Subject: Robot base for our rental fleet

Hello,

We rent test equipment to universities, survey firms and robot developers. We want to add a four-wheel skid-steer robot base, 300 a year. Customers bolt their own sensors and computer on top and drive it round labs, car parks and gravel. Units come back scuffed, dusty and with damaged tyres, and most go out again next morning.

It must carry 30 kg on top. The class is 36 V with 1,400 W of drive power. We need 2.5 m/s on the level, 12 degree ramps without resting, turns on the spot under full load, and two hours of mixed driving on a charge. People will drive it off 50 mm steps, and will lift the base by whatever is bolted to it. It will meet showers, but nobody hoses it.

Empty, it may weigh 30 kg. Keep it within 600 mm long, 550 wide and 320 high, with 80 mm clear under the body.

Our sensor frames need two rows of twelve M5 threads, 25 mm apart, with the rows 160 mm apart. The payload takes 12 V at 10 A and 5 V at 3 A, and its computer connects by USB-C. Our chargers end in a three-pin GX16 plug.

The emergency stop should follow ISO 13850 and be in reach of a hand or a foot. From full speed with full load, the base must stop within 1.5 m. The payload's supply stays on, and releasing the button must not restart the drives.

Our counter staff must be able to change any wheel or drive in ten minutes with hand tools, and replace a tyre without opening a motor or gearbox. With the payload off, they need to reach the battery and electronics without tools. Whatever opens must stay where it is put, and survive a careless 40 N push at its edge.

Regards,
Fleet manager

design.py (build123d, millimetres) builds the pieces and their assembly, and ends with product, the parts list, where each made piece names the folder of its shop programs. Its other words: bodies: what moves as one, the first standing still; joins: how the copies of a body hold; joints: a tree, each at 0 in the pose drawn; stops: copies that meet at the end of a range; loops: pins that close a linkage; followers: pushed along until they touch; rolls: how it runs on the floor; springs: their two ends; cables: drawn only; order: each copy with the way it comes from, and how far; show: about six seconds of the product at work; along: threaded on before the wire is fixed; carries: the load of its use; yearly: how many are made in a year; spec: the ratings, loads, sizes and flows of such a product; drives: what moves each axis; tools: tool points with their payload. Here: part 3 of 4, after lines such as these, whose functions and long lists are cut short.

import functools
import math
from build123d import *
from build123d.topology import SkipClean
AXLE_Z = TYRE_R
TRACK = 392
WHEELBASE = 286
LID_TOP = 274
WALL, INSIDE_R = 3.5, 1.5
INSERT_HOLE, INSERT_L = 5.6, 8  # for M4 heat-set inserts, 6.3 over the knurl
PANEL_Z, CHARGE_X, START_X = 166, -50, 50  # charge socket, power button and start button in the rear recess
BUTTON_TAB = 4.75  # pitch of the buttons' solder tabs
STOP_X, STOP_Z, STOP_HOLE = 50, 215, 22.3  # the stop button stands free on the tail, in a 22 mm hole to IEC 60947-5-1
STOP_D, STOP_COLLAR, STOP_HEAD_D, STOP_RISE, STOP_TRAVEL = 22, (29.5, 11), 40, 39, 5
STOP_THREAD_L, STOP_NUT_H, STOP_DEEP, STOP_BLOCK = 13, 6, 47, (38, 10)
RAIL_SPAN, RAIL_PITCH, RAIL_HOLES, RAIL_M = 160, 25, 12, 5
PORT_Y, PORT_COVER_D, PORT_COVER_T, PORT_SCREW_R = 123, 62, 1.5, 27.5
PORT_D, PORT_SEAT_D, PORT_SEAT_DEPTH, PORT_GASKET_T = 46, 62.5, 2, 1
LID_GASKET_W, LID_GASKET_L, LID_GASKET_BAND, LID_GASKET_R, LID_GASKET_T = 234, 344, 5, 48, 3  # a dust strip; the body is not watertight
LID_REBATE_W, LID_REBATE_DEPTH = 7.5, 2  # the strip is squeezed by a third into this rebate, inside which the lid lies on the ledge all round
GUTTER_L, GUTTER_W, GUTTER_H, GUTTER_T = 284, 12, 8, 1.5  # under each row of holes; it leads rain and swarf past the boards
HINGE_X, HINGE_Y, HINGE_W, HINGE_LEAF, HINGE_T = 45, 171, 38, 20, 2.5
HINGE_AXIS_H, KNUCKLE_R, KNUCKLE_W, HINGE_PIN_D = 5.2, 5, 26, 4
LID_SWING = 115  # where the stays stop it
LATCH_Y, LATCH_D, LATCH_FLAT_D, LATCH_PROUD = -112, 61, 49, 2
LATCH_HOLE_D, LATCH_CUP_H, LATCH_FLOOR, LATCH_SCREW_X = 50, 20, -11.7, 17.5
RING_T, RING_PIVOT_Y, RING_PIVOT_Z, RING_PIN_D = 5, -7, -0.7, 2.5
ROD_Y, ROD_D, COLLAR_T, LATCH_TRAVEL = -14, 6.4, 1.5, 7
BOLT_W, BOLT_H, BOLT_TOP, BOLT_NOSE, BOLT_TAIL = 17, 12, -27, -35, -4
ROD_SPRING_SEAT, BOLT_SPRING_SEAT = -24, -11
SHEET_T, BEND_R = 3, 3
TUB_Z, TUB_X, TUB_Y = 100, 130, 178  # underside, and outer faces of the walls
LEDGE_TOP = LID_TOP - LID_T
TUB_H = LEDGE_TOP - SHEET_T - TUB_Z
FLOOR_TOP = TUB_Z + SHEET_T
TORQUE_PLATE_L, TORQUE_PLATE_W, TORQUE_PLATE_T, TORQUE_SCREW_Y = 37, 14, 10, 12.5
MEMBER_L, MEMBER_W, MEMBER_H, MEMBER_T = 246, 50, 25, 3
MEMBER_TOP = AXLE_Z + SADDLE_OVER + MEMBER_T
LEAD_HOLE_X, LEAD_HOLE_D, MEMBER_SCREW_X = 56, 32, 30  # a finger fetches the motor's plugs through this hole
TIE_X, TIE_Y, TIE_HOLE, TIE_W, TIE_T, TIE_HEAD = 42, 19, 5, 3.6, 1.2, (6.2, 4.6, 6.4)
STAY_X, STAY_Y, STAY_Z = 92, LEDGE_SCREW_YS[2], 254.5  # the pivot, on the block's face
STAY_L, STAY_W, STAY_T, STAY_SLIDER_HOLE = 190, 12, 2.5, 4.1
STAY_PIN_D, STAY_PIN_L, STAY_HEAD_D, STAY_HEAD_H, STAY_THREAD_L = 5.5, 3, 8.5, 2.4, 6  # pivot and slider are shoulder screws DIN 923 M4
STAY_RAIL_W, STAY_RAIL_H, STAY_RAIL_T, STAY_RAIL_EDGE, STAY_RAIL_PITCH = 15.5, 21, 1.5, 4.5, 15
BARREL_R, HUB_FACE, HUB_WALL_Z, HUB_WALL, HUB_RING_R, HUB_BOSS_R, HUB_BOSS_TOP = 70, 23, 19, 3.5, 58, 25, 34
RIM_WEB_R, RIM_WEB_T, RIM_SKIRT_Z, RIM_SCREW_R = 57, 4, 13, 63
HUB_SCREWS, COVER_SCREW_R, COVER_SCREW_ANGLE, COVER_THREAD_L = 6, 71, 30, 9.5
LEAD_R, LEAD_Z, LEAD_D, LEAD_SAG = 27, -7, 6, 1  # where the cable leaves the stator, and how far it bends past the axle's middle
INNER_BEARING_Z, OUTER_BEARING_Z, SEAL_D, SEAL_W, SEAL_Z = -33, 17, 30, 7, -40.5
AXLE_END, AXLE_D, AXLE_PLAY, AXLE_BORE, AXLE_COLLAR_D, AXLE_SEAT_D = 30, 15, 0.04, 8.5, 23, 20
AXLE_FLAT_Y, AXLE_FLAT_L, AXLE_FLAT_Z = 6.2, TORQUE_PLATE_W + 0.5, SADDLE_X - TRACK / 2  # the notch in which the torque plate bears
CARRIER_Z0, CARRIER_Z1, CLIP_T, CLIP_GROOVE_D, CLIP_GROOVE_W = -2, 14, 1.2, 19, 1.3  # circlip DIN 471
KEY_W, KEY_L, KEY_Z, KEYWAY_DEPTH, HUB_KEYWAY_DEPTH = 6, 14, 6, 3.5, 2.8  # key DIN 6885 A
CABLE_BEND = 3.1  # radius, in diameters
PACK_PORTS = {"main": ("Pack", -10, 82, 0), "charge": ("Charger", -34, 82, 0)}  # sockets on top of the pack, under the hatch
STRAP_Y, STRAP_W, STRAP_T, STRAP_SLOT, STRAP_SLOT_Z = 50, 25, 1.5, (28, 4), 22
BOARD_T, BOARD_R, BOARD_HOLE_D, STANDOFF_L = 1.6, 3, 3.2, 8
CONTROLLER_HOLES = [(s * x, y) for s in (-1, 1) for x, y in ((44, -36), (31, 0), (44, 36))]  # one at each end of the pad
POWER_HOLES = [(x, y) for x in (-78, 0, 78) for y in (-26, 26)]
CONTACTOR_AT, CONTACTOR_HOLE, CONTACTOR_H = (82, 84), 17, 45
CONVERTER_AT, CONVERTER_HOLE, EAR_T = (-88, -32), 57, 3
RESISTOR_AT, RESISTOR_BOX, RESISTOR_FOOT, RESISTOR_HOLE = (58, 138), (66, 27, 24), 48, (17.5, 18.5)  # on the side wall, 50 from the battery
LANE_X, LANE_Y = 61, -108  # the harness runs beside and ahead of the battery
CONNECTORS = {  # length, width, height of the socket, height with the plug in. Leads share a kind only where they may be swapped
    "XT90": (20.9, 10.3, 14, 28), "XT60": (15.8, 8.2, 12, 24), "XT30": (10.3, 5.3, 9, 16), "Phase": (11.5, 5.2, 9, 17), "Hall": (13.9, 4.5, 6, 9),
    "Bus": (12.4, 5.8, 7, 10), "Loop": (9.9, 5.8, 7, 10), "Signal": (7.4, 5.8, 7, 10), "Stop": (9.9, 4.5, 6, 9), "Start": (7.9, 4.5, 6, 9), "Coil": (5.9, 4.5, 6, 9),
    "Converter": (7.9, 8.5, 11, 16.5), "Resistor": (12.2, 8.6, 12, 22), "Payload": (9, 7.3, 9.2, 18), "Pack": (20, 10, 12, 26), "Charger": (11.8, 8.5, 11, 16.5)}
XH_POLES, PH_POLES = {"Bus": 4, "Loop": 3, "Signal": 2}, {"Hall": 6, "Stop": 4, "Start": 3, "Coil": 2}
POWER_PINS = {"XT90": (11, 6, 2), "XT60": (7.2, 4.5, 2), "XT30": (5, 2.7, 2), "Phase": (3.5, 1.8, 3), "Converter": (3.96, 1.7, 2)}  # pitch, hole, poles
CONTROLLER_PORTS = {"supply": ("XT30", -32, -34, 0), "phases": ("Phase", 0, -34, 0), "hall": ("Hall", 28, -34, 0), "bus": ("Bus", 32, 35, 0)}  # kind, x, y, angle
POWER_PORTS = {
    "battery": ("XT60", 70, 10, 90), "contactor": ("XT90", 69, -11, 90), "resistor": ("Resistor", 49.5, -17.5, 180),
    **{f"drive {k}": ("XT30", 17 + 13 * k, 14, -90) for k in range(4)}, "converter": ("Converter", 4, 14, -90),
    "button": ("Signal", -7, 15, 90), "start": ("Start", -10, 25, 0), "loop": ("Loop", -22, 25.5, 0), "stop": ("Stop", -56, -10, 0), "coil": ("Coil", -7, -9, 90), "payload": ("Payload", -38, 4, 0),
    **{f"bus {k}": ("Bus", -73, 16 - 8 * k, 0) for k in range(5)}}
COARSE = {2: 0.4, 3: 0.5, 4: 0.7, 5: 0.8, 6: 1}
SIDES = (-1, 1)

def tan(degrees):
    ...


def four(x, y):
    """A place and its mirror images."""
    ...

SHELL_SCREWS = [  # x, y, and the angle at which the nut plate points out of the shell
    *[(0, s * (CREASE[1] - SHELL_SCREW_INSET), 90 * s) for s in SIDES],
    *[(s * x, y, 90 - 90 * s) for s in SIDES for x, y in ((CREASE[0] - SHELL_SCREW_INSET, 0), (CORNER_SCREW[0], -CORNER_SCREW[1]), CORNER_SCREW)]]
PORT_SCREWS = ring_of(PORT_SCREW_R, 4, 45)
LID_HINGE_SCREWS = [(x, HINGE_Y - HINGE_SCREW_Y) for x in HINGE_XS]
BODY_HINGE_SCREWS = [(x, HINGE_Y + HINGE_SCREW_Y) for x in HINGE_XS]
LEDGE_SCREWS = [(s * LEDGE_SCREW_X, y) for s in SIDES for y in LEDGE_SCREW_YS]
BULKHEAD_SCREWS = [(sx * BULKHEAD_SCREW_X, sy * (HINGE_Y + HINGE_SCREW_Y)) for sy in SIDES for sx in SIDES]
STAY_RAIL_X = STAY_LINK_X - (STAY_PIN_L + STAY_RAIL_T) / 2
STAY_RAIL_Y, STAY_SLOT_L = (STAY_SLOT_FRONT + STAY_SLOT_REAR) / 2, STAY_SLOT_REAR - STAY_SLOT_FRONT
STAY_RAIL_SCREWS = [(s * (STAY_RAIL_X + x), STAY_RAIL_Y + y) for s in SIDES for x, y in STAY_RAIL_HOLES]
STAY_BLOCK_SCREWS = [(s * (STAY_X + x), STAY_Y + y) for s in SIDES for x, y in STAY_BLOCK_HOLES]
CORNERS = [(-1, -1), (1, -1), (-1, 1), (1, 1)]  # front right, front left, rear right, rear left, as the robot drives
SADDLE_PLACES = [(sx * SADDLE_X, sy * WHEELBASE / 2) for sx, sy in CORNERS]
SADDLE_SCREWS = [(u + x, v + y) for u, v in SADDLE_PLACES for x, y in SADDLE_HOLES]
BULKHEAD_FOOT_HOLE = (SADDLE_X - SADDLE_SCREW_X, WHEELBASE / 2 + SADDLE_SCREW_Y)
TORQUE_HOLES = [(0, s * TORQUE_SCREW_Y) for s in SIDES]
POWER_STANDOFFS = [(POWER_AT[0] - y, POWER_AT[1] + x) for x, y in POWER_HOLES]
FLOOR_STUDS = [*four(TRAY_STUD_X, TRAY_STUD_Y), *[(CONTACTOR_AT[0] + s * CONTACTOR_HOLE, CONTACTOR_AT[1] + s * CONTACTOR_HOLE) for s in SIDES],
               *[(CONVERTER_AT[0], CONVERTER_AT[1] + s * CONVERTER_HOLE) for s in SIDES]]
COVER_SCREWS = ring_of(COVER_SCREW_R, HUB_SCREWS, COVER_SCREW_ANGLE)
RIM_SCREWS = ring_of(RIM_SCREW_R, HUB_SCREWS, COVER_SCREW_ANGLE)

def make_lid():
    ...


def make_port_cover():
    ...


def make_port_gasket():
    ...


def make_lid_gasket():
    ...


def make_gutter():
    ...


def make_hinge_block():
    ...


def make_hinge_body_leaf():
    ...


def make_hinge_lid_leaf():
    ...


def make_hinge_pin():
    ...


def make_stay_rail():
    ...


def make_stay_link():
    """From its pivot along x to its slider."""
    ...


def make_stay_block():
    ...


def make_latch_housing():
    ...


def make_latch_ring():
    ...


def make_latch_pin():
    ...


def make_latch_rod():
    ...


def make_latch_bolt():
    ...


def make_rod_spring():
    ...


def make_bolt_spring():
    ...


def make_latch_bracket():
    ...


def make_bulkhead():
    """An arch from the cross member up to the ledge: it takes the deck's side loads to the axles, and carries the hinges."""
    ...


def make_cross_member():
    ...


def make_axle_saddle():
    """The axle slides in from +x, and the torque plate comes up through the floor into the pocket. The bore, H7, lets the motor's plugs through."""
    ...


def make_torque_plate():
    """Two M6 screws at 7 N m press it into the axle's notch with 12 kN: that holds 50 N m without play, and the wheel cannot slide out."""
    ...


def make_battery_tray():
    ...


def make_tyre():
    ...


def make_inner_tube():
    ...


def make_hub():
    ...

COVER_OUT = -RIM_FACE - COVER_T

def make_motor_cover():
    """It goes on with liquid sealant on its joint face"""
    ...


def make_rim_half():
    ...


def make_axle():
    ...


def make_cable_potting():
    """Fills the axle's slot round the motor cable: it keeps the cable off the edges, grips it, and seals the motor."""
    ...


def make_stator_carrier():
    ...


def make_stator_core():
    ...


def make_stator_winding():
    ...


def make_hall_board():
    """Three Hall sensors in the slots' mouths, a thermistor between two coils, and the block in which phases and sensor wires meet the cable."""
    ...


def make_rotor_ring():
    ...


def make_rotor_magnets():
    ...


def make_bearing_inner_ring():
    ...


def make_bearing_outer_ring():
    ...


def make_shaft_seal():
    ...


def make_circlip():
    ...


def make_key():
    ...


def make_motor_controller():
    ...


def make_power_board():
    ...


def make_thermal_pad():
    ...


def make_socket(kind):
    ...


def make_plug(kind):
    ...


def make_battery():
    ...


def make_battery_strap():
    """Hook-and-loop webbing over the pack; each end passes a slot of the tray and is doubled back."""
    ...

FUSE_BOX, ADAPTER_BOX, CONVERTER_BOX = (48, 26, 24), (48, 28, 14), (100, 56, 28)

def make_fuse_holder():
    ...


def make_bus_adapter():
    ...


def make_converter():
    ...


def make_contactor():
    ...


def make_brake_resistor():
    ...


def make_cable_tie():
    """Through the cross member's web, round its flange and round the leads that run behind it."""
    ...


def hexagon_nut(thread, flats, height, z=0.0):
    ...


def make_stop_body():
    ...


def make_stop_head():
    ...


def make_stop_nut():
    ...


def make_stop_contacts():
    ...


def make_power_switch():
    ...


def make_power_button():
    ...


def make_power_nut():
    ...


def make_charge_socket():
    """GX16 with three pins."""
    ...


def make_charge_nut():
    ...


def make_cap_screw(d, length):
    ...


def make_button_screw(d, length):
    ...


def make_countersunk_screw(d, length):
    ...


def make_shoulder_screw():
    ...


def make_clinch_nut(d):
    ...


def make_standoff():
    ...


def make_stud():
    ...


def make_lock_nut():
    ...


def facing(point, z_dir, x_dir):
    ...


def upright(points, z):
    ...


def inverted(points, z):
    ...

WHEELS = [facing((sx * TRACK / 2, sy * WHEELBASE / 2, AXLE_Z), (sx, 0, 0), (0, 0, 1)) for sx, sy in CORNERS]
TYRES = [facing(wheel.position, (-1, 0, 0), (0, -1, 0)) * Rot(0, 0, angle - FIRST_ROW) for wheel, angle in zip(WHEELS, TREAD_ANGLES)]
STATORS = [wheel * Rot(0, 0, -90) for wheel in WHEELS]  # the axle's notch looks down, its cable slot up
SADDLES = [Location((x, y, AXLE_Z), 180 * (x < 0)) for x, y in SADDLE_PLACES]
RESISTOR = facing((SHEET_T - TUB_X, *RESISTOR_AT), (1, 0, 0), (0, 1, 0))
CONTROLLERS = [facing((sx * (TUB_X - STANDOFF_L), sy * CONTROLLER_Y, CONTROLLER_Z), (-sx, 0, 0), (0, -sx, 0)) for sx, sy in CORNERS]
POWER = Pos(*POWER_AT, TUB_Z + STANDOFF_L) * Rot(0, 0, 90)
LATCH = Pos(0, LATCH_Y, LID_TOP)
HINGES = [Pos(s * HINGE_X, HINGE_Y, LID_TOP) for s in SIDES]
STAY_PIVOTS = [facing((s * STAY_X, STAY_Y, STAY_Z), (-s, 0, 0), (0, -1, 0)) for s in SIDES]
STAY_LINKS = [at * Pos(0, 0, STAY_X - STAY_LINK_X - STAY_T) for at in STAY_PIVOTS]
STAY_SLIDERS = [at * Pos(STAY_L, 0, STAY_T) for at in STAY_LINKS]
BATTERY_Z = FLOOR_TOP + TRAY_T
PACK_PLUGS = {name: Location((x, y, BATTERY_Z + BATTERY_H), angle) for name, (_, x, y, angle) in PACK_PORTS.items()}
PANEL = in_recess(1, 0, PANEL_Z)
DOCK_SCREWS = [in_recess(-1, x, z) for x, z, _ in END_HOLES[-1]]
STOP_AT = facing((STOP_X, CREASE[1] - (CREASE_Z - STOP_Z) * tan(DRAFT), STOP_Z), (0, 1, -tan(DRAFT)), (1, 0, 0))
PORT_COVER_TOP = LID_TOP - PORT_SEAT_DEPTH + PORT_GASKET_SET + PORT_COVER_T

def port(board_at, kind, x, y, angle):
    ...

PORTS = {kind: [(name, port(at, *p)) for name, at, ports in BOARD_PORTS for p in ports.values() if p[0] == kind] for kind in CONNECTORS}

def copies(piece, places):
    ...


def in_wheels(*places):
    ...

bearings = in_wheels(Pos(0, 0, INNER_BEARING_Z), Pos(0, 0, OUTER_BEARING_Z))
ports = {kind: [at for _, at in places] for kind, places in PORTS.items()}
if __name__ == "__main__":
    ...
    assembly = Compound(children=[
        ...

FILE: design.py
        Pos(0, 0, LEDGE_TOP + LID_REBATE_DEPTH - LID_GASKET_T) * make_lid_gasket(),  # Lid gasket-1
        Pos(0, 0, LID_TOP) * make_lid(),  # Lid-1
        *copies(make_gutter(), [Location((s * RAIL_SPAN / 2, 0, LEDGE_TOP - GUTTER_H), 90) for s in SIDES]),  # Gutter
        Pos(0, PORT_Y, LID_TOP - PORT_SEAT_DEPTH) * make_port_gasket(),  # Port gasket-1
        Pos(0, PORT_Y, PORT_COVER_TOP) * make_port_cover(),  # Port cover-1
        *copies(make_countersunk_screw(2, 6), upright([(x, PORT_Y + y) for x, y in PORT_SCREWS], PORT_COVER_TOP)),  # Port screw
        *copies(make_hinge_block(), HINGES),  # Hinge block
        *copies(make_hinge_body_leaf(), HINGES),  # Hinge body leaf
        *copies(make_hinge_lid_leaf(), HINGES),  # Hinge lid leaf
        *copies(make_hinge_pin(), [at * Pos(0, 0, HINGE_AXIS_H) * Rot(0, -90, 0) for at in HINGES]),  # Hinge pin
        *copies(make_cap_screw(4, 8), upright(LID_HINGE_SCREWS, LID_TOP + HINGE_T)),  # Lid hinge screw
        *copies(make_cap_screw(4, 20), upright(BODY_HINGE_SCREWS, LID_TOP + HINGE_T)),  # Body hinge screw
        *copies(make_clinch_nut(4), inverted(BODY_HINGE_SCREWS, TUB_Z + TUB_H - SHEET_T)),  # Hinge nut
        *copies(make_stay_rail(), [Location((s * STAY_RAIL_X, STAY_RAIL_Y, LEDGE_TOP), 90 - 90 * s) for s in SIDES]),  # Stay rail
        *copies(make_button_screw(3, 5), inverted(STAY_RAIL_SCREWS, LEDGE_TOP - STAY_RAIL_T)),  # Stay rail screw, thread lock
        *copies(make_stay_block(), [Location((s * STAY_X, STAY_Y, STAY_Z), 90 - 90 * s) for s in SIDES]),  # Stay block
        *copies(make_countersunk_screw(3, 12), upright(STAY_BLOCK_SCREWS, LEDGE_TOP)),  # Stay block screw
        *copies(make_stay_link(), STAY_LINKS),  # Stay link
        *copies(make_shoulder_screw(), STAY_PIVOTS),  # Stay pivot screw
        *copies(make_shoulder_screw(), STAY_SLIDERS),  # Stay slider screw
        *copies(hexagon_nut(4, 7, 3.2), [at * Pos(STAY_L, 0) * Rot(180, 0, 0) for at in STAY_LINKS]),  # Stay nut
        LATCH * make_latch_housing(),  # Latch housing-1
        LATCH * make_latch_ring(),  # Latch ring-1
        LATCH * Pos(0, RING_PIVOT_Y, RING_PIVOT_Z) * Rot(0, 90, 0) * make_latch_pin(),  # Latch pin-1
        LATCH * make_latch_rod(),  # Latch rod-1
        LATCH * make_latch_bolt(),  # Latch bolt-1
        LATCH * Pos(0, ROD_Y, ROD_SPRING_SEAT) * make_rod_spring(),  # Rod spring-1
        LATCH * Pos(0, BOLT_SPRING_SEAT, BOLT_TOP - BOLT_H / 2) * Rot(-90, 0, 0) * make_bolt_spring(),  # Bolt spring-1
        LATCH * make_latch_bracket(),  # Latch bracket-1
        *copies(make_cap_screw(4, 6), inverted([(s * LATCH_SCREW_X, LATCH_Y) for s in SIDES], LID_TOP - LATCH_CUP_H - 1.5)),  # Latch screw
        *copies(make_axle_saddle(), SADDLES),  # Axle saddle
        *copies(make_button_screw(5, 14), inverted(SADDLE_SCREWS, TUB_Z)),  # Saddle screw
        *copies(make_button_screw(5, 14), [Pos(x, y, MEMBER_TOP + SHEET_T * ((abs(x), abs(y)) == BULKHEAD_FOOT_HOLE)) for x, y in SADDLE_SCREWS]),  # Member screw
        *copies(make_torque_plate(), upright(SADDLE_PLACES, AXLE_Z - AXLE_FLAT_Y)),  # Torque plate
        *copies(make_cap_screw(6, 25), [at * hole for at in SADDLES for hole in inverted(TORQUE_HOLES, -AXLE_FLAT_Y - TORQUE_PLATE_T)]),  # Torque plate screw
        *copies(make_cross_member(), [Pos(0, s * WHEELBASE / 2, MEMBER_TOP) for s in SIDES]),  # Cross member
        *copies(make_bulkhead(), [Location((0, 0, MEMBER_TOP), angle) for angle in (180, 0)]),  # Bulkhead
        *copies(make_clinch_nut(4), inverted(four(MEMBER_SCREW_X, WHEELBASE / 2), MEMBER_TOP - MEMBER_T)),  # Unit nut
        *copies(make_cable_tie(), [Pos(s * TIE_X, -WHEELBASE / 2, MEMBER_TOP) for s in SIDES]),  # Cable tie
        *copies(make_axle(), STATORS),  # Axle
        *copies(make_key(), [at * facing((0, KEYWAY_DEPTH - AXLE_SEAT_D / 2, KEY_Z), (0, -1, 0), (0, 0, 1)) for at in STATORS]),  # Key
        *copies(make_stator_carrier(), STATORS),  # Stator carrier
        *copies(make_circlip(), in_wheels(Pos(0, 0, CARRIER_Z1))),  # Circlip
        *copies(make_stator_core(), STATORS),  # Stator core
        *copies(make_stator_winding(), STATORS),  # Stator winding
        *copies(make_hall_board(), STATORS),  # Hall board
        *copies(make_cable_potting(), STATORS),  # Cable potting
        *copies(make_bearing_inner_ring(), bearings),  # Bearing inner ring
        *copies(make_bearing_outer_ring(), bearings),  # Bearing outer ring
        *copies(make_shaft_seal(), in_wheels(Pos(0, 0, SEAL_Z))),  # Shaft seal
        *copies(make_hub(), in_wheels()),  # Hub
        *copies(make_rotor_ring(), in_wheels()),  # Rotor ring
        *copies(make_rotor_magnets(), in_wheels()),  # Rotor magnets
        *copies(make_motor_cover(), in_wheels()),  # Motor cover
        *copies(make_cap_screw(4, 12), in_wheels(*inverted(COVER_SCREWS, COVER_OUT))),  # Cover screw
        *copies(make_rim_half(), in_wheels()),  # Rim half
        *copies(make_cap_screw(5, 14), in_wheels(*upright(RIM_SCREWS, HUB_FACE + RIM_WEB_T))),  # Rim screw
        *copies(make_tyre(), TYRES),  # Tyre
        *copies(make_inner_tube(), in_wheels()),  # Inner tube
        *copies(make_stud(), upright(FLOOR_STUDS, TUB_Z)),  # Floor stud
        *copies(make_lock_nut(), upright(FLOOR_STUDS[:4], BATTERY_Z) + upright(FLOOR_STUDS[4:], FLOOR_TOP + EAR_T)),  # Floor nut
        Pos(0, 0, FLOOR_TOP) * make_battery_tray(),  # Battery tray-1
        Pos(0, 0, BATTERY_Z) * make_battery(),  # Battery-1
        PACK_PLUGS["main"] * make_plug("Pack"),  # Pack plug-1
        PACK_PLUGS["charge"] * make_plug("Charger"),  # Charger plug-1
        *copies(make_battery_strap(), [Pos(0, s * STRAP_Y, FLOOR_TOP) for s in SIDES]),  # Battery strap
        Pos(*CONTACTOR_AT, FLOOR_TOP) * make_contactor(),  # Contactor-1
        Pos(*CONVERTER_AT, FLOOR_TOP) * Rot(0, 0, 90) * make_converter(),  # Converter-1
        RESISTOR * make_brake_resistor(),  # Brake resistor-1
        *copies(make_stud(), [RESISTOR * at for at in upright(four(*RESISTOR_HOLE), -SHEET_T)]),  # Wall stud
        *copies(make_lock_nut(), [RESISTOR * at for at in upright(four(*RESISTOR_HOLE), EAR_T)]),  # Wall nut
        Pos(0, -WHEELBASE / 2, MEMBER_TOP) * make_bus_adapter(),  # Bus adapter-1
        Pos(0, WHEELBASE / 2, MEMBER_TOP) * make_fuse_holder(),  # Fuse holder-1
        *copies(make_button_screw(4, 8), upright(four(MEMBER_SCREW_X, WHEELBASE / 2), MEMBER_TOP + EAR_T)),  # Unit screw
        *copies(make_standoff(), [at * Pos(x, y, -STANDOFF_L) for at in CONTROLLERS for x, y in CONTROLLER_HOLES] + upright(POWER_STANDOFFS, TUB_Z)),  # Standoff
        *copies(make_thermal_pad(), [at * Pos(0, 0, SHEET_T - STANDOFF_L) for at in CONTROLLERS]),  # Thermal pad
        *copies(make_motor_controller(), CONTROLLERS),  # Motor controller
        POWER * make_power_board(),  # Power board-1
        *copies(make_button_screw(3, 6), [at * Pos(x, y, BOARD_T) for at in CONTROLLERS for x, y in CONTROLLER_HOLES] + [POWER * Pos(x, y, BOARD_T) for x, y in POWER_HOLES]),  # Board screw
        *copies(make_socket("XT60"), ports["XT60"]),  # XT60 socket
        *copies(make_plug("XT60"), ports["XT60"]),  # XT60 plug
        *copies(make_socket("XT30"), ports["XT30"]),  # XT30 socket
        *copies(make_plug("XT30"), ports["XT30"]),  # XT30 plug
        *copies(make_socket("Phase"), ports["Phase"]),  # Phase socket
        *copies(make_plug("Phase"), ports["Phase"]),  # Phase plug
        *copies(make_socket("Hall"), ports["Hall"]),  # Hall socket
        *copies(make_plug("Hall"), ports["Hall"]),  # Hall plug
        *copies(make_socket("Bus"), ports["Bus"]),  # Bus socket
        *copies(make_plug("Bus"), ports["Bus"]),  # Bus plug
        *copies(make_socket("Signal"), ports["Signal"]),  # Signal socket
        *copies(make_plug("Signal"), ports["Signal"]),  # Signal plug
        *copies(make_socket("XT90"), ports["XT90"]),  # XT90 socket
        *copies(make_plug("XT90"), ports["XT90"]),  # XT90 plug
        *copies(make_socket("Loop"), ports["Loop"]),  # Loop socket
        *copies(make_plug("Loop"), ports["Loop"]),  # Loop plug
        *copies(make_socket("Stop"), ports["Stop"]),  # Stop socket
        *copies(make_plug("Stop"), ports["Stop"]),  # Stop plug
        *copies(make_socket("Start"), ports["Start"]),  # Start socket
        *copies(make_plug("Start"), ports["Start"]),  # Start plug
        *copies(make_socket("Coil"), ports["Coil"]),  # Coil socket
        *copies(make_plug("Coil"), ports["Coil"]),  # Coil plug
        *copies(make_socket("Converter"), ports["Converter"]),  # Converter socket
        *copies(make_plug("Converter"), ports["Converter"]),  # Converter plug
        *copies(make_socket("Resistor"), ports["Resistor"]),  # Resistor socket
        *copies(make_plug("Resistor"), ports["Resistor"]),  # Resistor plug
        *copies(make_socket("Payload"), ports["Payload"]),  # Payload socket
        *copies(make_plug("Payload"), ports["Payload"]),  # Payload plug
        STOP_AT * make_stop_body(),  # Stop body-1
        STOP_AT * make_stop_head(),  # Stop head-1
        STOP_AT * make_stop_nut(),  # Stop nut-1
        STOP_AT * make_stop_contacts(),  # Stop contacts-1
        PANEL * make_power_switch(),  # Power switch-1
        PANEL * make_power_button(),  # Power button-1
        PANEL * make_power_nut(),  # Power nut-1
        PANEL * Pos(START_X, 0) * make_power_switch(),  # Start switch-1
        PANEL * Pos(START_X, 0) * make_power_button(),  # Start button-1
        PANEL * Pos(START_X, 0) * make_power_nut(),  # Start nut-1
        PANEL * Pos(CHARGE_X, 0) * make_charge_socket(),  # Charge socket-1
        PANEL * Pos(CHARGE_X, 0) * make_charge_nut(),  # Charge nut-1
        *copies(make_button_screw(4, 10), DOCK_SCREWS),  # Nose screw
        *copies(make_lock_nut(), [at * Pos(0, 0, -WALL) * Rot(180, 0, 0) for at in DOCK_SCREWS]),  # Nose nut
    ])


# ---------------------------------------------------------------- the product

WHEEL_NAMES = ["front right wheel", "front left wheel", "rear right wheel", "rear left wheel"]
STAY_NAMES = ["right stay", "left stay"]
UP, DOWN, BACK, FORWARD = [0, 0, 1], [0, 0, -1], [0, 1, 0], [0, -1, 0]


def named(piece, count, start=0):
    return [f"{piece}-{start + k + 1}" for k in range(count)]


def of_wheel(k, *pieces, each=1):
    return [name for piece in pieces for name in named(piece, each, k * each)]


def xyz(point):
    return [round(c, 3) for c in Vector(point)]


def made(folder, material, finish, **more):
    return {"folder": folder, "material": material, "finish": finish, **more}


def unit(name, material, finish, grams, **more):
    return {"bought": name, "material": material, "finish": finish, "grams": grams, **more}


def thread(male, d, pitch, z0, z1, x=0):
    return {"male": male, "d": d, "pitch": pitch, "from": [x, 0, z0], "to": [x, 0, z1]}


MOTOR = "frameless outer-rotor brushless motor 132 x 26, 36 V 350 W, with Hall sensors and winding thermistor"
WHEEL_SET = "scooter tyre 250 x 76 for a 6 inch rim, with inner tube and slanted Schrader valve"
HINGE = "friction torque hinge 38 x 40, 2.5 N m"
SLAM_LATCH = "flush ring-pull slam latch 61 mm, stainless, with clamp bracket"
STOP = "emergency stop switch for a 22 mm hole, red mushroom head 40 mm on a yellow collar, twist release, 2 NC 3 A"
BUTTON = "stainless latching power button for a 19 mm hole, 1 NO 5 A"
START = "stainless momentary push button for a 19 mm hole, 1 NO 5 A"
CHARGE = "GX16 charging socket with nut, 3 pins, 125 V 7 A"
CONNECTOR_KINDS = {  # as sold, colour, grams of each half
    "XT90": ("XT90 power connector, 2 poles, 90 A", "yellow", 7), "XT60": ("XT60 power connector, 2 poles, 60 A", "yellow", 4),
    "XT30": ("XT30 power connector, 2 poles, 30 A", "yellow", 1), "Phase": ("MR30 motor connector, 3 poles, 15 A, 30 A peak", "yellow", 1.3),
    "Converter": ("JST VH connector, 2 poles, 10 A", "white", 0.8), "Resistor": ("pluggable terminal connector, 2 poles, 5.08 pitch, 12 A", "green", 2.5),
    "Payload": ("pluggable terminal connector, 2 poles, 3.81 pitch, 8 A", "green", 1.5),  # 5 V; the customer's lead is screwed into the plug
    **{kind: (f"JST XH connector, {poles} poles, 3 A", "white", poles / 10) for kind, poles in XH_POLES.items()},
    **{kind: (f"JST PH connector, {poles} poles, 2 A", "white", poles / 20) for kind, poles in PH_POLES.items()}}
SHEET_ALLOY, PLATE_ALLOY, CAST_ALLOY = "aluminium 5052-H32", "aluminium 6061-T6", "aluminium A356"
SHELL_BLACK, WHEEL_BLACK = "#303032 plastic", "#1e2022 paint"

PIECES = {
    "Upper shell": made("upper_shell", "ASA", SHELL_BLACK),
    "Lower shell": made("lower_shell", "ASA", SHELL_BLACK),
    "Nut plate": made("nut_plate", "stainless steel 304", "stainless steel"),
    "Lid": made("lid", PLATE_ALLOY, "aluminium"),
    "Port cover": made("port_cover", SHEET_ALLOY, "#4a5056 paint"),
    "Port gasket": made("port_gasket", "rubber EPDM", "black rubber"),
    "Lid gasket": made("lid_gasket", "foam", "black foam"),
    "Keeper": made("keeper", "stainless steel 304", "stainless steel"),
    "Chassis tub": made("chassis_tub", SHEET_ALLOY, WHEEL_BLACK),
    "Lid ledge": made("lid_ledge", SHEET_ALLOY, WHEEL_BLACK),
    "Cross member": made("cross_member", "aluminium 6063-T6", "aluminium"),
    "Axle saddle": made("axle_saddle", PLATE_ALLOY, "aluminium"),
    "Bulkhead": made("bulkhead", SHEET_ALLOY, "aluminium"),
    "Hinge block": made("hinge_block", PLATE_ALLOY, WHEEL_BLACK),
    "Stay rail": made("stay_rail", "stainless steel 304", "stainless steel"),
    "Stay link": made("stay_link", "stainless steel 304", "stainless steel"),
    "Stay block": made("stay_block", PLATE_ALLOY, "aluminium"),
    "Gutter": made("gutter", "aluminium 6063-T6", "aluminium"),
    "Torque plate": made("torque_plate", "structural steel S355", "zinc steel"),
    "Battery tray": made("battery_tray", SHEET_ALLOY, "aluminium"),
    "Axle": made("axle", "alloy steel 42CrMo4", "blackened steel"),
    "Stator carrier": made("stator_carrier", CAST_ALLOY, "aluminium"),
    "Hub": made("hub", CAST_ALLOY, WHEEL_BLACK),
    "Motor cover": made("motor_cover", CAST_ALLOY, WHEEL_BLACK),
    "Rim half": made("rim_half", CAST_ALLOY, WHEEL_BLACK),
    "Thermal pad": made("thermal_pad", "silicone", "grey rubber"),
    "Motor controller": made("motor_controller", "FR4", "green plastic"),
    "Power board": made("power_board", "FR4", "green plastic"),
    "Stator core": unit(MOTOR, "electrical steel M400-50A", "steel", 760),
    "Stator winding": unit(MOTOR, "copper", "copper", 330),
    "Hall board": unit(MOTOR, "FR4", "green plastic", 12),
    "Rotor ring": unit(MOTOR, "mild steel S235", "zinc steel", 305),
    "Rotor magnets": unit(MOTOR, "neodymium magnet", "nickel", 165),
    "Tyre": unit(WHEEL_SET, "rubber", "#1c1c1d rubber", 630),
    "Inner tube": unit(WHEEL_SET, "rubber", "black rubber", 110),
    "Bearing inner ring": {"bought": "BEARING 6203"},
    "Bearing outer ring": {"bought": "BEARING 6203"},
    "Shaft seal": unit("rotary shaft seal 17 x 30 x 7, type A, nbr", "rubber NBR", "black rubber", 7.4),
    "Circlip": unit("shaft circlip DIN 471 20 x 1.2, groove 19 x 1.3", "spring steel", "blackened steel", 1.3, flexible=True),
    "Key": unit("parallel key DIN6885 A 6 x 6 x 14, steel C45", "steel C45", "steel", 3.6),
    "Hinge body leaf": unit(HINGE, "zinc", "black paint", 17),
    "Hinge lid leaf": unit(HINGE, "zinc", "black paint", 23),
    "Hinge pin": unit(HINGE, "steel C45", "blackened steel", 4),
    **{piece: unit("shoulder screw 5.5 x 3, M4, DIN 923, steel 5.8, zinc-plated", "steel", "zinc steel", 2.1, threads=[thread(True, 4, COARSE[4], 0, -STAY_THREAD_L)])
       for piece in ("Stay pivot screw", "Stay slider screw")},  # their shoulders are greased
    "Latch housing": unit(SLAM_LATCH, "stainless steel 316", "chrome", 170, threads=[thread(False, 4, COARSE[4], -LATCH_CUP_H, 7 - LATCH_CUP_H, s * LATCH_SCREW_X) for s in SIDES]),
    "Latch ring": unit(SLAM_LATCH, "stainless steel 316", "chrome", 22),
    "Latch pin": unit(SLAM_LATCH, "stainless steel 316", "stainless steel", 1.2),
    "Latch rod": unit(SLAM_LATCH, "stainless steel 316", "stainless steel", 10),
    "Latch bolt": unit(SLAM_LATCH, "stainless steel 316", "stainless steel", 32),
    "Latch bracket": unit(SLAM_LATCH, "stainless steel 316", "stainless steel", 25),
    "Rod spring": unit(SLAM_LATCH, "stainless spring steel 301", "stainless steel", 0.8),
    "Bolt spring": unit(SLAM_LATCH, "stainless spring steel 301", "stainless steel", 0.4),
    "Battery": unit("lithium-ion battery pack 10S 36 V 15 Ah 60 A, with protection board, thermistor, EC5 and JST VH sockets, and a 7.5 A fuse and blocking diode at its charge input", "PVC", "blue plastic", 2450),
    "Battery strap": unit("hook-and-loop webbing strap 25 wide", "webbing", "black fabric", 9, flexible=True),
    "Contactor": unit("sealed DC contactor 100 A, coil 36 V 3 W", "PA6-GF30", "black plastic", 130),
    "Converter": unit("DC-DC converter 36 V to 12 V 120 W, with XT30 output socket", "aluminium A380", "aluminium", 240),
    "Bus adapter": unit("isolated USB to CAN adapter, 5 V from the USB-C socket", "ABS", "black plastic", 25),
    "Fuse holder": unit("MIDI fuse holder with 40 A 58 V fuse", "PA6-GF30", "black plastic", 40),
    "Brake resistor": unit("aluminium-housed braking resistor 3.9 ohm 100 W, with thermal fuse and leads", "aluminium 6063-T6", "aluminium", 120),
    "Pack plug": unit("EC5 power connector, 2 poles, 120 A, cable plug", "PA6", "blue plastic", 7),
    "Charger plug": unit("JST VH connector, 3 poles, 10 A, cable plug", "PA6", "white plastic", 1),
    "Shell insert": unit("knurled brass heat-set insert M4, 8 long, for a 5.6 hole", "brass", "brass", 1, threads=[thread(False, 4, COARSE[4], 0, -INSERT_L)]),
    "Cable tie": unit("cable tie 3.6 x 200, nylon, 180 N", "pa66", "natural white nylon", 0.9, flexible=True),
    "Cable potting": unit("neutral-cure silicone potting compound", "silicone", "grey rubber", 1),
    **{f"{kind} {half}": unit(f"{name}, {part}", "PA6", f"{colour} plastic", grams)
       for kind, (name, colour, grams) in CONNECTOR_KINDS.items() for half, part in (("socket", "board socket"), ("plug", "cable plug"))},
    "Stop body": unit(STOP, "PA6", "yellow plastic", 14, threads=[thread(True, STOP_D, 1.5, -STOP_THREAD_L, -0.5)]),
    "Stop head": unit(STOP, "PA6", "red plastic", 14),
    "Stop nut": unit(STOP, "PA6", "grey plastic", 4, threads=[thread(False, STOP_D, 1.5, -WALL - STOP_NUT_H, -WALL)]),
    "Stop contacts": unit(STOP, "PA6", "grey plastic", 28),

    "Start switch": unit(START, "stainless steel 304", "stainless steel", 21.6, threads=[thread(True, 19, 1, -16, 0)]),
    "Start button": unit(START, "stainless steel 304", "stainless steel", 3.6),
    "Start nut": unit(START, "brass", "nickel", 4.2, threads=[thread(False, 19, 1, -WALL - 3, -WALL)]),
    "Power switch": unit(BUTTON, "stainless steel 304", "stainless steel", 21.6, threads=[thread(True, 19, 1, -16, 0)]),
    "Power button": unit(BUTTON, "stainless steel 304", "stainless steel", 3.6),
    "Power nut": unit(BUTTON, "brass", "nickel", 4.2, threads=[thread(False, 19, 1, -WALL - 3, -WALL)]),
    "Charge socket": unit(CHARGE, "zinc", "nickel", 9, threads=[thread(True, 16, 1, -WALL, 8)]),
    "Charge nut": unit(CHARGE, "zinc", "nickel", 1.5, threads=[thread(False, 16, 1, 0, 2)]),
    **{piece: {"bought": size, "finish": "stainless steel"} for piece, size in {
        "Lid hinge screw": "ISO4762 M4x8", "Cover screw": "ISO4762 M4x12", "Rim screw": "ISO4762 M5x14", "Latch screw": "ISO4762 M4x6", "Nose screw": "ISO7380 M4x10"}.items()},
    **{piece: {"bought": size} for piece, size in {
        "Foot screw": "ISO7380 M4x10", "Ledge nut": "CLINCH M3", "Ledge screw": "ISO10642 M3x8", "Keeper screw": "ISO10642 M3x8",
        "Shell screw": "ISO4762 M4x12", "Body hinge screw": "ISO4762 M4x20", "Hinge nut": "CLINCH M4", "Torque plate screw": "ISO4762 M6x25",
        "Saddle screw": "ISO7380 M5x14", "Member screw": "ISO7380 M5x14", "Port screw": "ISO10642 M2x6",
        "Wall stud": "STUD M4x12", "Wall nut": "ISO10511 M4", "Nose nut": "ISO10511 M4",
        "Floor stud": "STUD M4x12", "Floor nut": "ISO10511 M4", "Unit screw": "ISO7380 M4x8", "Unit nut": "CLINCH M4",
        "Stay rail screw, thread lock": "ISO7380 M3x5", "Stay block screw": "ISO10642 M3x12", "Stay nut": "ISO4032 M4",
        "Standoff": "STANDOFF M3x8", "Board screw": "ISO7380 M3x6"}.items()},
}

PER_CONTROLLER = len(CONTROLLER_HOLES)
BOARD_SCREWS = 4 * PER_CONTROLLER + len(POWER_HOLES)
BULKHEAD_NUTS = [named("Ledge nut", 2, len(LEDGE_SCREWS)), named("Ledge nut", 2, len(LEDGE_SCREWS) + 2) + named("Hinge nut", 4)]
BULKHEAD_FEET = [f"Member screw-{k + 1}" for k, (x, y) in enumerate(SADDLE_SCREWS) if (abs(x), abs(y)) == BULKHEAD_FOOT_HOLE]
SOCKETS = [(f"{kind} socket-{k + 1}", f"{kind} plug-{k + 1}", owner) for kind, places in PORTS.items() for k, (owner, _) in enumerate(places)]
LATCH_PARTS = [f"{piece}-1" for piece in ("Latch housing", "Latch ring", "Latch pin", "Latch rod", "Latch bolt", "Rod spring", "Bolt spring")]

BODIES = {
    "frame": ["Chassis tub-1"],
    **{name: of_wheel(k, "Hub", "Rotor ring", "Rotor magnets", "Motor cover", "Rim half", "Tyre", "Inner tube", "Shaft seal")
       + of_wheel(k, "Bearing outer ring", each=2) + of_wheel(k, "Cover screw", "Rim screw", each=HUB_SCREWS) for k, name in enumerate(WHEEL_NAMES)},
    "lid": ["Lid-1", "Lid gasket-1", *named("Gutter", 2), "Port gasket-1", "Port cover-1", *named("Port screw", 4), *named("Hinge lid leaf", 2), *named("Lid hinge screw", 4),
            "Latch housing-1", "Latch pin-1", "Rod spring-1", "Bolt spring-1", "Latch bracket-1", *named("Latch screw", 2), *named("Stay rail", 2), *named("Stay rail screw, thread lock", len(STAY_RAIL_SCREWS))],
    **{name: of_wheel(k, "Stay link", "Stay slider screw", "Stay nut") for k, name in enumerate(STAY_NAMES)},
    "latch ring": ["Latch ring-1"], "latch rod": ["Latch rod-1"], "latch bolt": ["Latch bolt-1"],
    "stop head": ["Stop head-1"], "power button": ["Power button-1"], "start button": ["Start button-1"],
}


def wheel_joins(k):
    cover_ring, hub_ring = of_wheel(k, "Bearing outer ring", each=2)
    pairs = [("Stator core", "Stator carrier", "press"), ("Rotor ring", "Hub", "glue"), ("Shaft seal", "Motor cover", "press"), ("Circlip", "Axle", "snap"), ("Cable potting", "Axle", "glue"),
             ("Tyre", "Hub", "press")]  # 2 bar in the tube press the beads against both flanges
    return [*[[*of_wheel(k, a, b), how] for a, b, how in pairs], [cover_ring, f"Motor cover-{k + 1}", "press"], [hub_ring, f"Hub-{k + 1}", "press"]]


JOINS = [
    *[join for k in range(4) for join in wheel_joins(k)],
    *[[name, "Chassis tub-1", "press"] for name in named("Ledge nut", len(LEDGE_SCREWS)) + named("Floor stud", len(FLOOR_STUDS)) + named("Wall stud", 4) + named("Standoff", BOARD_SCREWS)],
    *[[name, f"Bulkhead-{k + 1}", "press"] for k, nuts in enumerate(BULKHEAD_NUTS) for name in nuts],
    *[[name, "Lower shell-1", "snap"] for name in named("Nut plate", len(SHELL_SCREWS))],
    *[[f"Unit nut-{k + 1}", f"Cross member-{k % 2 + 1}", "press"] for k in range(4)],
    *[[name, "Cross member-1", "tie"] for name in named("Cable tie", 2)],
    *[[name, "Lower shell-1", "press"] for name in named("Shell insert", 4)],  # knurled, and melted in with a hot tip
    *[[name, "Chassis tub-1", "glue"] for name in named("Thermal pad", 4)],
    *[[name, "Lid-1", "glue"] for name in ("Lid gasket-1", *named("Gutter", 2))],
    *[[plug, "Battery-1", "press"] for plug in ("Pack plug-1", "Charger plug-1")],  # held by their sprung contacts
    *[[strap, piece, "tie"] for strap in named("Battery strap", 2) for piece in ("Battery tray-1", "Battery-1")],  # drawn tight and closed by hook and loop
    *[join for socket, plug, owner in SOCKETS for join in ([socket, owner, "solder"], [plug, socket, "press"])],  # a plug holds by its sprung contacts and its catch, and pulls out by hand
]

INWARD, STOP_INWARD = (xyz(at.z_axis.direction * -1) for at in (PANEL, STOP_AT))
RING_SWING = 90
JOINTS = [
    *[{"name": name, "type": "hinge", "on": "frame", "moves": name, "at": xyz(at.position), "axis": [1, 0, 0]} for name, at in zip(WHEEL_NAMES, WHEELS)],
    {"name": "lid", "type": "hinge", "on": "frame", "moves": "lid", "at": [0, HINGE_Y, LID_TOP + HINGE_AXIS_H], "axis": [-1, 0, 0], "range": [0, LID_SWING],
     "after": {"latch ring": RING_SWING}, "holds_by": ["Hinge lid leaf-1", "Hinge body leaf-1"]},
    *[{"name": name, "type": "hinge", "on": "frame", "moves": name, "at": xyz(at.position), "axis": [-1, 0, 0]} for name, at in zip(STAY_NAMES, STAY_LINKS)],
    {"name": "latch ring", "type": "hinge", "on": "lid", "moves": "latch ring", "at": [0, LATCH_Y + RING_PIVOT_Y, LID_TOP + RING_PIVOT_Z], "axis": [1, 0, 0], "range": [0, RING_SWING], "holds_by": "hand"},
    {"name": "latch rod", "type": "slide", "on": "lid", "moves": "latch rod", "at": [0, LATCH_Y + ROD_Y, LID_TOP + BOLT_TOP], "axis": DOWN, "range": [0, LATCH_TRAVEL]},
    {"name": "latch bolt", "type": "slide", "on": "lid", "moves": "latch bolt", "at": [0, LATCH_Y, LID_TOP + BOLT_TOP - BOLT_H / 2], "axis": BACK, "range": [0, LATCH_TRAVEL]},
    {"name": "stop button", "type": "slide", "on": "frame", "moves": "stop head", "at": xyz(STOP_AT.position), "axis": STOP_INWARD, "range": [0, STOP_TRAVEL]},
    {"name": "start button", "type": "slide", "on": "frame", "moves": "start button", "at": xyz((PANEL * Pos(START_X, 0)).position), "axis": INWARD, "range": [0, 2.5]},
    {"name": "power button", "type": "slide", "on": "frame", "moves": "power button", "at": xyz(PANEL.position), "axis": INWARD, "range": [0, 2.5]},
]


def cable(d, colour, *corners):
    """A cable on the frame that runs straight from corner to corner, with bends of three diameters' radius."""
    corners = [Vector(p) for p in corners]
    ways = [(b - a).normalized() for a, b in zip(corners, corners[1:])]
    points = [(corners[0], ways[0])]
    for corner, before, after in zip(corners[1:], ways, ways[1:]):
        reach = CABLE_BEND * d * tan(before.get_angle(after) / 2)
        points += [(corner - before * reach, before), (corner + after * reach, after)]
    points.append((corners[-1], ways[-1]))
    return {"d": d, "finish": f"{colour} rubber", "through": [["frame", xyz(p), xyz(way)] for p, way in points]}


def plug_top(board_at, ports, name, along=0):
    kind = ports[name][0]
    return (port(board_at, *ports[name]) * Pos(along, 0, CONNECTORS[kind][3])).position


def at_power(name, along=0):
    return plug_top(POWER, POWER_PORTS, name, along)


def at_controller(k, name, along=0):
    return plug_top(CONTROLLERS[k], CONTROLLER_PORTS, name, along)


def rise(point, z):
    """From a plug straight up to that height."""
    return point, (point.X, point.Y, z)


def into(k, name, x):
    """From that distance off the middle straight into a controller's plug."""
    end = at_controller(k, name)
    return (math.copysign(x, end.X), end.Y, end.Z), end


def motor_cables(k):
    stator, slot, mouth = [(STATORS[k] * Pos(0, y, z)).position for y, z in ((LEAD_R, LEAD_Z), (-LEAD_SAG, LEAD_Z), (0, LEAD_HOLE_X - TRACK / 2))]
    branch = at_controller(k, "phases", 4.3)
    return [cable(LEAD_D, "black", stator, slot, mouth, (mouth.X, mouth.Y, branch.Z), *into(k, "phases", 72)),
            cable(2.5, "black", branch, (math.copysign(93, branch.X), branch.Y, branch.Z), *into(k, "hall", 93))]


def at_pack(name, along=0):
    return (PACK_PLUGS[name] * Pos(along, 0, CONNECTORS[PACK_PORTS[name][0]][3])).position


def stop_cable(side):
    """From one of the stop button's two contacts, through the bulkhead's arch."""
    start, end = (STOP_AT * Pos(0, side * STOP_BLOCK[1] / 2, -STOP_DEEP)).position, at_power("stop", 2 * side)
    return cable(2.5, "yellow", start, (STOP_X, 160, start.Z), (86, 120, start.Z), (86, -60, start.Z), *rise(end, start.Z)[::-1])


def at_panel(x, depth, run):
    """From a rear control's terminals straight forward to the lane behind the cross member."""
    start = (PANEL * Pos(x, 0, -depth)).position
    return start, (x, start.Y - run, start.Z)


LOOP_Z, PACK_POLE = 222, 5  # the battery's leads loop this high, so that its plugs can be pulled
POLE, CONTACTOR_POLE = POWER_PINS["XT60"][0] / 2, POWER_PINS["XT90"][0] / 2
RESISTOR_END = (RESISTOR * Pos(RESISTOR_BOX[0] / 2, 0, RESISTOR_BOX[2] / 2)).position
FUSE_Y, FUSE_Z = WHEELBASE / 2 - FUSE_BOX[1] / 2 - 3, MEMBER_TOP + FUSE_BOX[2] - 6
TERMINAL_Y, TERMINAL_Z = CONTACTOR_AT[1] - 5.5, FLOOR_TOP + CONTACTOR_H + 5

# Rails. 36 V, 40 A, and 60 A for seconds: battery, slow 40 A fuse, power board. Drive bus, 36 V, 4 x 15 A: through the contactor and a fuse a branch to the four controllers.
# Payload, 12 V, 10 A from the converter and 5 V, 3 A from the power board, both switched by the power button. One 7.5 A fuse stands in the converter's 36 V feed, another in the 5 V output.
# 12 V, 5 V and 3.3 V, 0.5 A: made on each controller for its gates, Hall sensors and logic.
# Each motor's phases (14 A peak), Hall sensors and thermistor reach its own controller in one cable, whose two plugs pass the saddle's bore.
# The controllers and the USB adapter share a CAN bus through the power board; the same leads carry the 5 V RUN line to the controllers.
# Stop, category 1. The start button sets a self-holding relay, whose coil lies between the stop button's two closed contacts; the loop plug gives way to a second
# stop button on the lid. When the relay drops, RUN falls: the controllers brake with 6 N m a wheel (from 2.95 m/s with full load: 0.8 s, 1.2 m), and timers that need
# no software then open the contactor (coil 0.1 A) and drop each controller's brake relays, which take the motor off its bridge and short it. Only the start button restarts.
# The controllers hold the base to 1.5 m/s until the user lifts that limit, for level ground only.
# Any loss of power drops the same relays. Shorted, the motors drag with 340 N per m/s: with no friction brake, it creeps at 0.2 m/s down 10 degrees with full load.
# A chopper, fed by the drive bus itself, holds that bus at 45 V when the battery takes no charge: 11.5 A and 520 W in the brake resistor; a stop returns 460 W at most.
CABLES = [
    *[lead for k in range(4) for lead in motor_cables(k)],
    cable(4, "red", *rise(at_pack("main", -PACK_POLE), LOOP_Z), (-15, 112, LOOP_Z), (-15, 112, FUSE_Z), (-15, FUSE_Y, FUSE_Z)),
    cable(4, "red", (15, FUSE_Y, FUSE_Z), (15, 113.5, FUSE_Z), (LANE_X, 113.5, FUSE_Z), (LANE_X, 62, FUSE_Z), *rise(at_power("battery", POLE), 155)[::-1]),
    cable(4, "black", *rise(at_pack("main", PACK_POLE), LOOP_Z), (10, 106, LOOP_Z), (44, 106, 167), (66, 106, 167), (66, 62, 167), *rise(at_power("battery", -POLE), 160)[::-1]),
    *[cable(4, "red", *rise(at_power("contactor", s * CONTACTOR_POLE), TERMINAL_Z), (CONTACTOR_AT[0] - 9 * s, 68, TERMINAL_Z), (CONTACTOR_AT[0] - 9 * s, TERMINAL_Y, TERMINAL_Z)) for s in SIDES],
    cable(2.5, "black", *rise(at_power("coil"), 132), (115, -10, 132), (115, CONTACTOR_AT[1], 132), (CONTACTOR_AT[0] + 18, CONTACTOR_AT[1], 132)),
    cable(4, "white", *rise(at_power("resistor"), 146), (59, at_power("resistor").Y, 146), (59, 108, 146), (RESISTOR_END.X, 108, RESISTOR_END.Z), RESISTOR_END),
    cable(4, "red", *rise(at_power("drive 1"), 144), (LANE_X, -22, 144), (LANE_X, LANE_Y, 144), (-78, LANE_Y, 144), *into(0, "supply", 78)),
    cable(4, "red", *rise(at_power("drive 0"), 174), *into(1, "supply", 90)),
    cable(4, "red", *rise(at_power("drive 2"), 150), (LANE_X, -6, 150), (LANE_X, LANE_Y, 150), (-LANE_X, LANE_Y, 150), (-LANE_X, -10, 150), *into(2, "supply", 78)),
    cable(4, "red", *rise(at_power("drive 3"), 184), (76, 70, 184), *into(3, "supply", 80)),
    cable(4, "red", *rise(at_power("converter"), 139), (LANE_X, -45, 139), (LANE_X, LANE_Y, 139), (-55, LANE_Y, 139), (-106, LANE_Y, 118), (-106, CONVERTER_AT[1] - CONVERTER_BOX[0] / 2, 118)),
    cable(2.5, "grey", *rise(at_power("bus 0"), 136), (71, -119, 151), (12, -119, 151), (12, ADAPTER_BOX[1] / 2 - WHEELBASE / 2, 151)),
    cable(2.5, "grey", *rise(at_power("bus 1"), 158), (62, -112, 158), (-92, -112, 158), (-92, -112, 243), *into(0, "bus", 92)),
    cable(2.5, "grey", *rise(at_power("bus 2"), 163), (66, -112, 163), (-86, -112, 163), (-86, -112, 232), *into(2, "bus", 86)),
    cable(2.5, "grey", *rise(at_power("bus 3"), 243), *into(3, "bus", 95)),
    cable(2.5, "grey", *rise(at_power("bus 4"), 222), *into(1, "bus", 101)),
    *[stop_cable(s) for s in SIDES],
    *[cable(1.5, "blue", *at_panel(s * BUTTON_TAB, 37, 9), (s * BUTTON_TAB, 160, 200), (73 + s, 120, 200 + s), *rise(at_power("button", -1.25 * s), 200 + s)[::-1]) for s in SIDES],
    *[cable(1.5, "green", *at_panel(START_X + s * BUTTON_TAB, 37, 9), (START_X + s * BUTTON_TAB, 160, 194), (64 + s, 120, 194), (67 + s, -56, 194), (67 + s, -56, 128 + s),
            *rise(at_power("start", 2 * s), 128 + s)[::-1]) for s in SIDES],
    cable(4, "black", *at_panel(CHARGE_X, 15.5, 40), (at_pack("charge").X, 115, LOOP_Z), *rise(at_pack("charge"), LOOP_Z)[::-1]),
]


def put(names, way=None, travel=None, **more):
    return {"put": names.split(", ") if isinstance(names, str) else names, **({"from": way, "travel": travel} if way else {}), **more}


def through_hatch(names, *moves):
    """It leaves its place by these moves, and then upward out of the tub."""
    return put(names, path=[*moves, [0, 0, 200]])


def wheel_steps(k):
    n, out, inward = k + 1, [CORNERS[k][0], 0, 0], [-CORNERS[k][0], 0, 0]
    in_cover, in_hub = zip(*[of_wheel(k, ring, each=2) for ring in ("Bearing inner ring", "Bearing outer ring")])
    return [
        {"group": f"stator {n}", "steps": [put(of_wheel(k, "Stator carrier")), put(of_wheel(k, "Stator core", "Stator winding", "Hall board"), inward, 50)]},
        {"group": f"cover {n}", "steps": [put(of_wheel(k, "Motor cover")), put(of_wheel(k, "Shaft seal"), out, 30), put(list(in_cover), out, 25)]},
        {"group": f"rotor {n}", "steps": [put(of_wheel(k, "Hub")), put(list(in_hub), inward, 70), put(of_wheel(k, "Rotor ring", "Rotor magnets"), inward, 55)]},
        {"group": f"wheel {n}", "steps": [
            put(of_wheel(k, "Axle")), put(of_wheel(k, "Key"), DOWN, 15), put(f"@stator {n}", out, 60), put(of_wheel(k, "Circlip"), out, 25),
            put(of_wheel(k, "Cable potting"), in_place="poured"),
            put(f"@cover {n}", inward, 115), put(f"@rotor {n}", out, 75), put(of_wheel(k, "Cover screw", each=HUB_SCREWS), inward, 110),
            put(of_wheel(k, "Tyre", "Inner tube"), out, 80), put(of_wheel(k, "Rim half"), out, 35), put(of_wheel(k, "Rim screw", each=HUB_SCREWS), out, 35)]}]


def saddle_steps(k):
    return [through_hatch(of_wheel(k, "Axle saddle"), [0, 0, 40], [-40 * CORNERS[k][0], 0, 0]), put(of_wheel(k, "Saddle screw", each=4), DOWN, 20)]


def mount_steps(k):
    """A finished wheel goes in from outside, plugs first, and is locked from beneath. It comes off the same way."""
    return [put(f"@wheel {k + 1}", [CORNERS[k][0], 0, 0], 80), put(of_wheel(k, "Torque plate"), DOWN, 30), put(of_wheel(k, "Torque plate screw", each=2), DOWN, 45)]


def board_steps(owner, *moves):
    """A board goes in with its sockets soldered on."""
    way = xyz(Vector(moves[0]).normalized())
    return [{"group": owner, "steps": [put(owner), put([socket for socket, _, at in SOCKETS if at == owner], way, 20)]}, through_hatch(f"@{owner}", *moves)]


def controller_steps(k):
    inboard, owner = [-50 * CORNERS[k][0], 0, 0], f"Motor controller-{k + 1}"
    return [through_hatch(of_wheel(k, "Thermal pad"), inboard), *board_steps(owner, inboard), through_hatch(of_wheel(k, "Board screw", each=PER_CONTROLLER), inboard),
            through_hatch([plug for _, plug, at in SOCKETS if at == owner], inboard)]


def link_steps(k):
    """A stay's link is hung in its rail on the bench, and taped to it until the lid is hinged."""
    out, inward = [SIDES[k], 0, 0], [-SIDES[k], 0, 0]
    return [put(f"Stay slider screw-{k + 1}", path=[[15 * c for c in inward], [0, 0, -30]]), put(f"Stay link-{k + 1}", out, 40), put(f"Stay nut-{k + 1}", out, 40)]


LID_RAISED = {name: [0, 0, 300] for body in ("lid", "latch ring", "latch rod", "latch bolt") for name in BODIES[body]}
OUTWARD = [-c for c in INWARD]
ORDER = [
    *[step for k in range(4) for step in wheel_steps(k)],
    put("Chassis tub-1"),
    *[step for k, s in enumerate(SIDES) for step in (through_hatch(named("Ledge nut", 4, 4 * k), [0, 0, -5], [-30 * s, 0, 0]),
                                                     put([name for n in (k, k + 2) for name in of_wheel(n, "Standoff", each=PER_CONTROLLER)], [s, 0, 0], 15))],
    put(named("Floor stud", len(FLOOR_STUDS)) + named("Standoff", len(POWER_HOLES), 4 * PER_CONTROLLER), DOWN, 20), put(named("Wall stud", 4), [-1, 0, 0], 20),
    *[step for k in range(4) for step in saddle_steps(k)],
    *[step for k, s in enumerate(SIDES) for step in (
        {"group": f"member {k + 1}", "steps": [put(f"Cross member-{k + 1}"), put([f"Unit nut-{k + 1}", f"Unit nut-{k + 3}"], DOWN, 30)]},
        put(f"@member {k + 1}", path=[[0, 0, 30], [0, 180 * s, 0]]))],
    *[through_hatch([name for name in of_wheel(k, "Member screw", each=4) if name not in BULKHEAD_FEET], [0, 0, 35], [-30 * CORNERS[k][0], 0, 0]) for k in range(4)],
    *[step for k in range(4) for step in mount_steps(k)],
    through_hatch("Brake resistor-1", [40, 0, 0]), through_hatch(named("Wall nut", 4), [40, 0, 0]),
    put("Bus adapter-1, Fuse holder-1", UP, 130), put(named("Unit screw", 4), UP, 130),
    through_hatch("Contactor-1", [0, 0, 15], [-30, 0, 0]), through_hatch("Converter-1", [0, 0, 15], [30, 0, 0]),
    *board_steps("Power board-1", [0, 0, 10], [-30, 0, 0]), through_hatch(named("Board screw", len(POWER_HOLES), 4 * PER_CONTROLLER), [0, 0, 30], [-30, 0, 0]),
    through_hatch([plug for _, plug, at in SOCKETS if at == "Power board-1"], [0, 0, 30], [-15, 0, 0]),
    put("Battery tray-1", UP, 170), put(named("Floor nut", len(FLOOR_STUDS)), UP, 170),
    *[step for k in range(4) for step in controller_steps(k)],
    put(named("Cable tie", 2), in_place="tied"),
    put("Battery-1", UP, 170), put(named("Battery strap", 2), in_place="threaded"), put("Pack plug-1, Charger plug-1", UP, 100),
    {"group": "lower shell", "steps": [
        put("Lower shell-1"), put(named("Shell insert", 4), DOWN, 15),
        put(named("Nose screw", 2), xyz(DOCK_SCREWS[0].z_axis.direction), 40), put(named("Nose nut", 2), path=[xyz(DOCK_SCREWS[0].z_axis.direction * -20), [0, 0, 100]]),
        put("Stop body-1, Stop head-1", [-c for c in STOP_INWARD], 40), *[put(name, path=[[30 * c for c in STOP_INWARD], [0, 0, 100]]) for name in ("Stop nut-1", "Stop contacts-1")],
        put("Start switch-1, Start button-1", OUTWARD, 105), put("Start nut-1", path=[[45 * c for c in INWARD], [0, 0, 100]]),
        put("Power switch-1, Power button-1", OUTWARD, 65), put("Power nut-1", path=[[45 * c for c in INWARD], [0, 0, 100]]),
        put("Charge socket-1", path=[[45 * c for c in INWARD], [0, 0, 100]]), put("Charge nut-1", OUTWARD, 30)]},
    put("@lower shell", UP, 140), put(named("Foot screw", 4), DOWN, 140),
    *[step for k, nuts in enumerate(BULKHEAD_NUTS) for step in (
        {"group": f"bulkhead {k + 1}", "steps": [put(f"Bulkhead-{k + 1}"), put(nuts, DOWN, 130)]}, put(f"@bulkhead {k + 1}", UP, 130))],
    put(BULKHEAD_FEET, UP, 140),
    {"group": "ledge", "steps": [put("Lid ledge-1"), put("Keeper-1", DOWN, 15), put(named("Keeper screw", 2), UP, 15)]},
    put("@ledge", UP, 50), put(named("Ledge screw", len(LEDGE_SCREWS + BULKHEAD_SCREWS)), UP, 20),
    *[step for k, s in enumerate(SIDES) for step in (through_hatch(f"Stay block-{k + 1}", [0, 0, -2.5], [-30 * s, 0, 0]), put(named("Stay block screw", 2, 2 * k), UP, 20))],
    {"group": "lid", "steps": [
        put("Lid-1"), put(named("Stay rail", 2), DOWN, 10), put(named("Stay rail screw, thread lock", len(STAY_RAIL_SCREWS)), DOWN, 30), *link_steps(0), *link_steps(1),
        put("Lid gasket-1", DOWN, 10), *[put(f"Gutter-{k + 1}", path=[[0, 0, -0.5], [-5 * s, 0, 0], [0, 0, -25]]) for k, s in enumerate(SIDES)],
        put("Port gasket-1", UP, 10), put("Port cover-1", UP, 10), put(named("Port screw", 4), UP, 10),
        put(LATCH_PARTS, path=[[0, 0, LATCH_CUP_H + 0.5], [0, 13, 0], [0, 0, 30]]), put("Latch bracket-1", path=[[0, 0, -2], [0, 45, 0], [0, 0, -40]]), put(named("Latch screw", 2), DOWN, 30)]},
    put("@lid", path=[[0, LATCH_TRAVEL, 0], [0, 0, 60]]),  # slid forward, so that the bolt enters the keeper
    *[put(f"Nut plate-{k + 1}", path=[xyz(Vector(20, 0).rotate(Axis.Z, angle)), [0, 0, 60]]) for k, (_, _, angle) in enumerate(SHELL_SCREWS)],
    put("Upper shell-1", UP, 50), put(named("Shell screw", len(SHELL_SCREWS)), UP, 60), put(named("Hinge block", 2), UP, 15),
    *[put(of_wheel(k, "Hinge body leaf", "Hinge lid leaf", "Hinge pin"), UP, 15) for k in range(2)],
    put(named("Lid hinge screw", 4) + named("Body hinge screw", 4), UP, 30),
    *[put(f"Stay pivot screw-{k + 1}", path=[[-20 * s, 0, 0], [0, 0, 60]], aside=LID_RAISED) for k, s in enumerate(SIDES)],
]
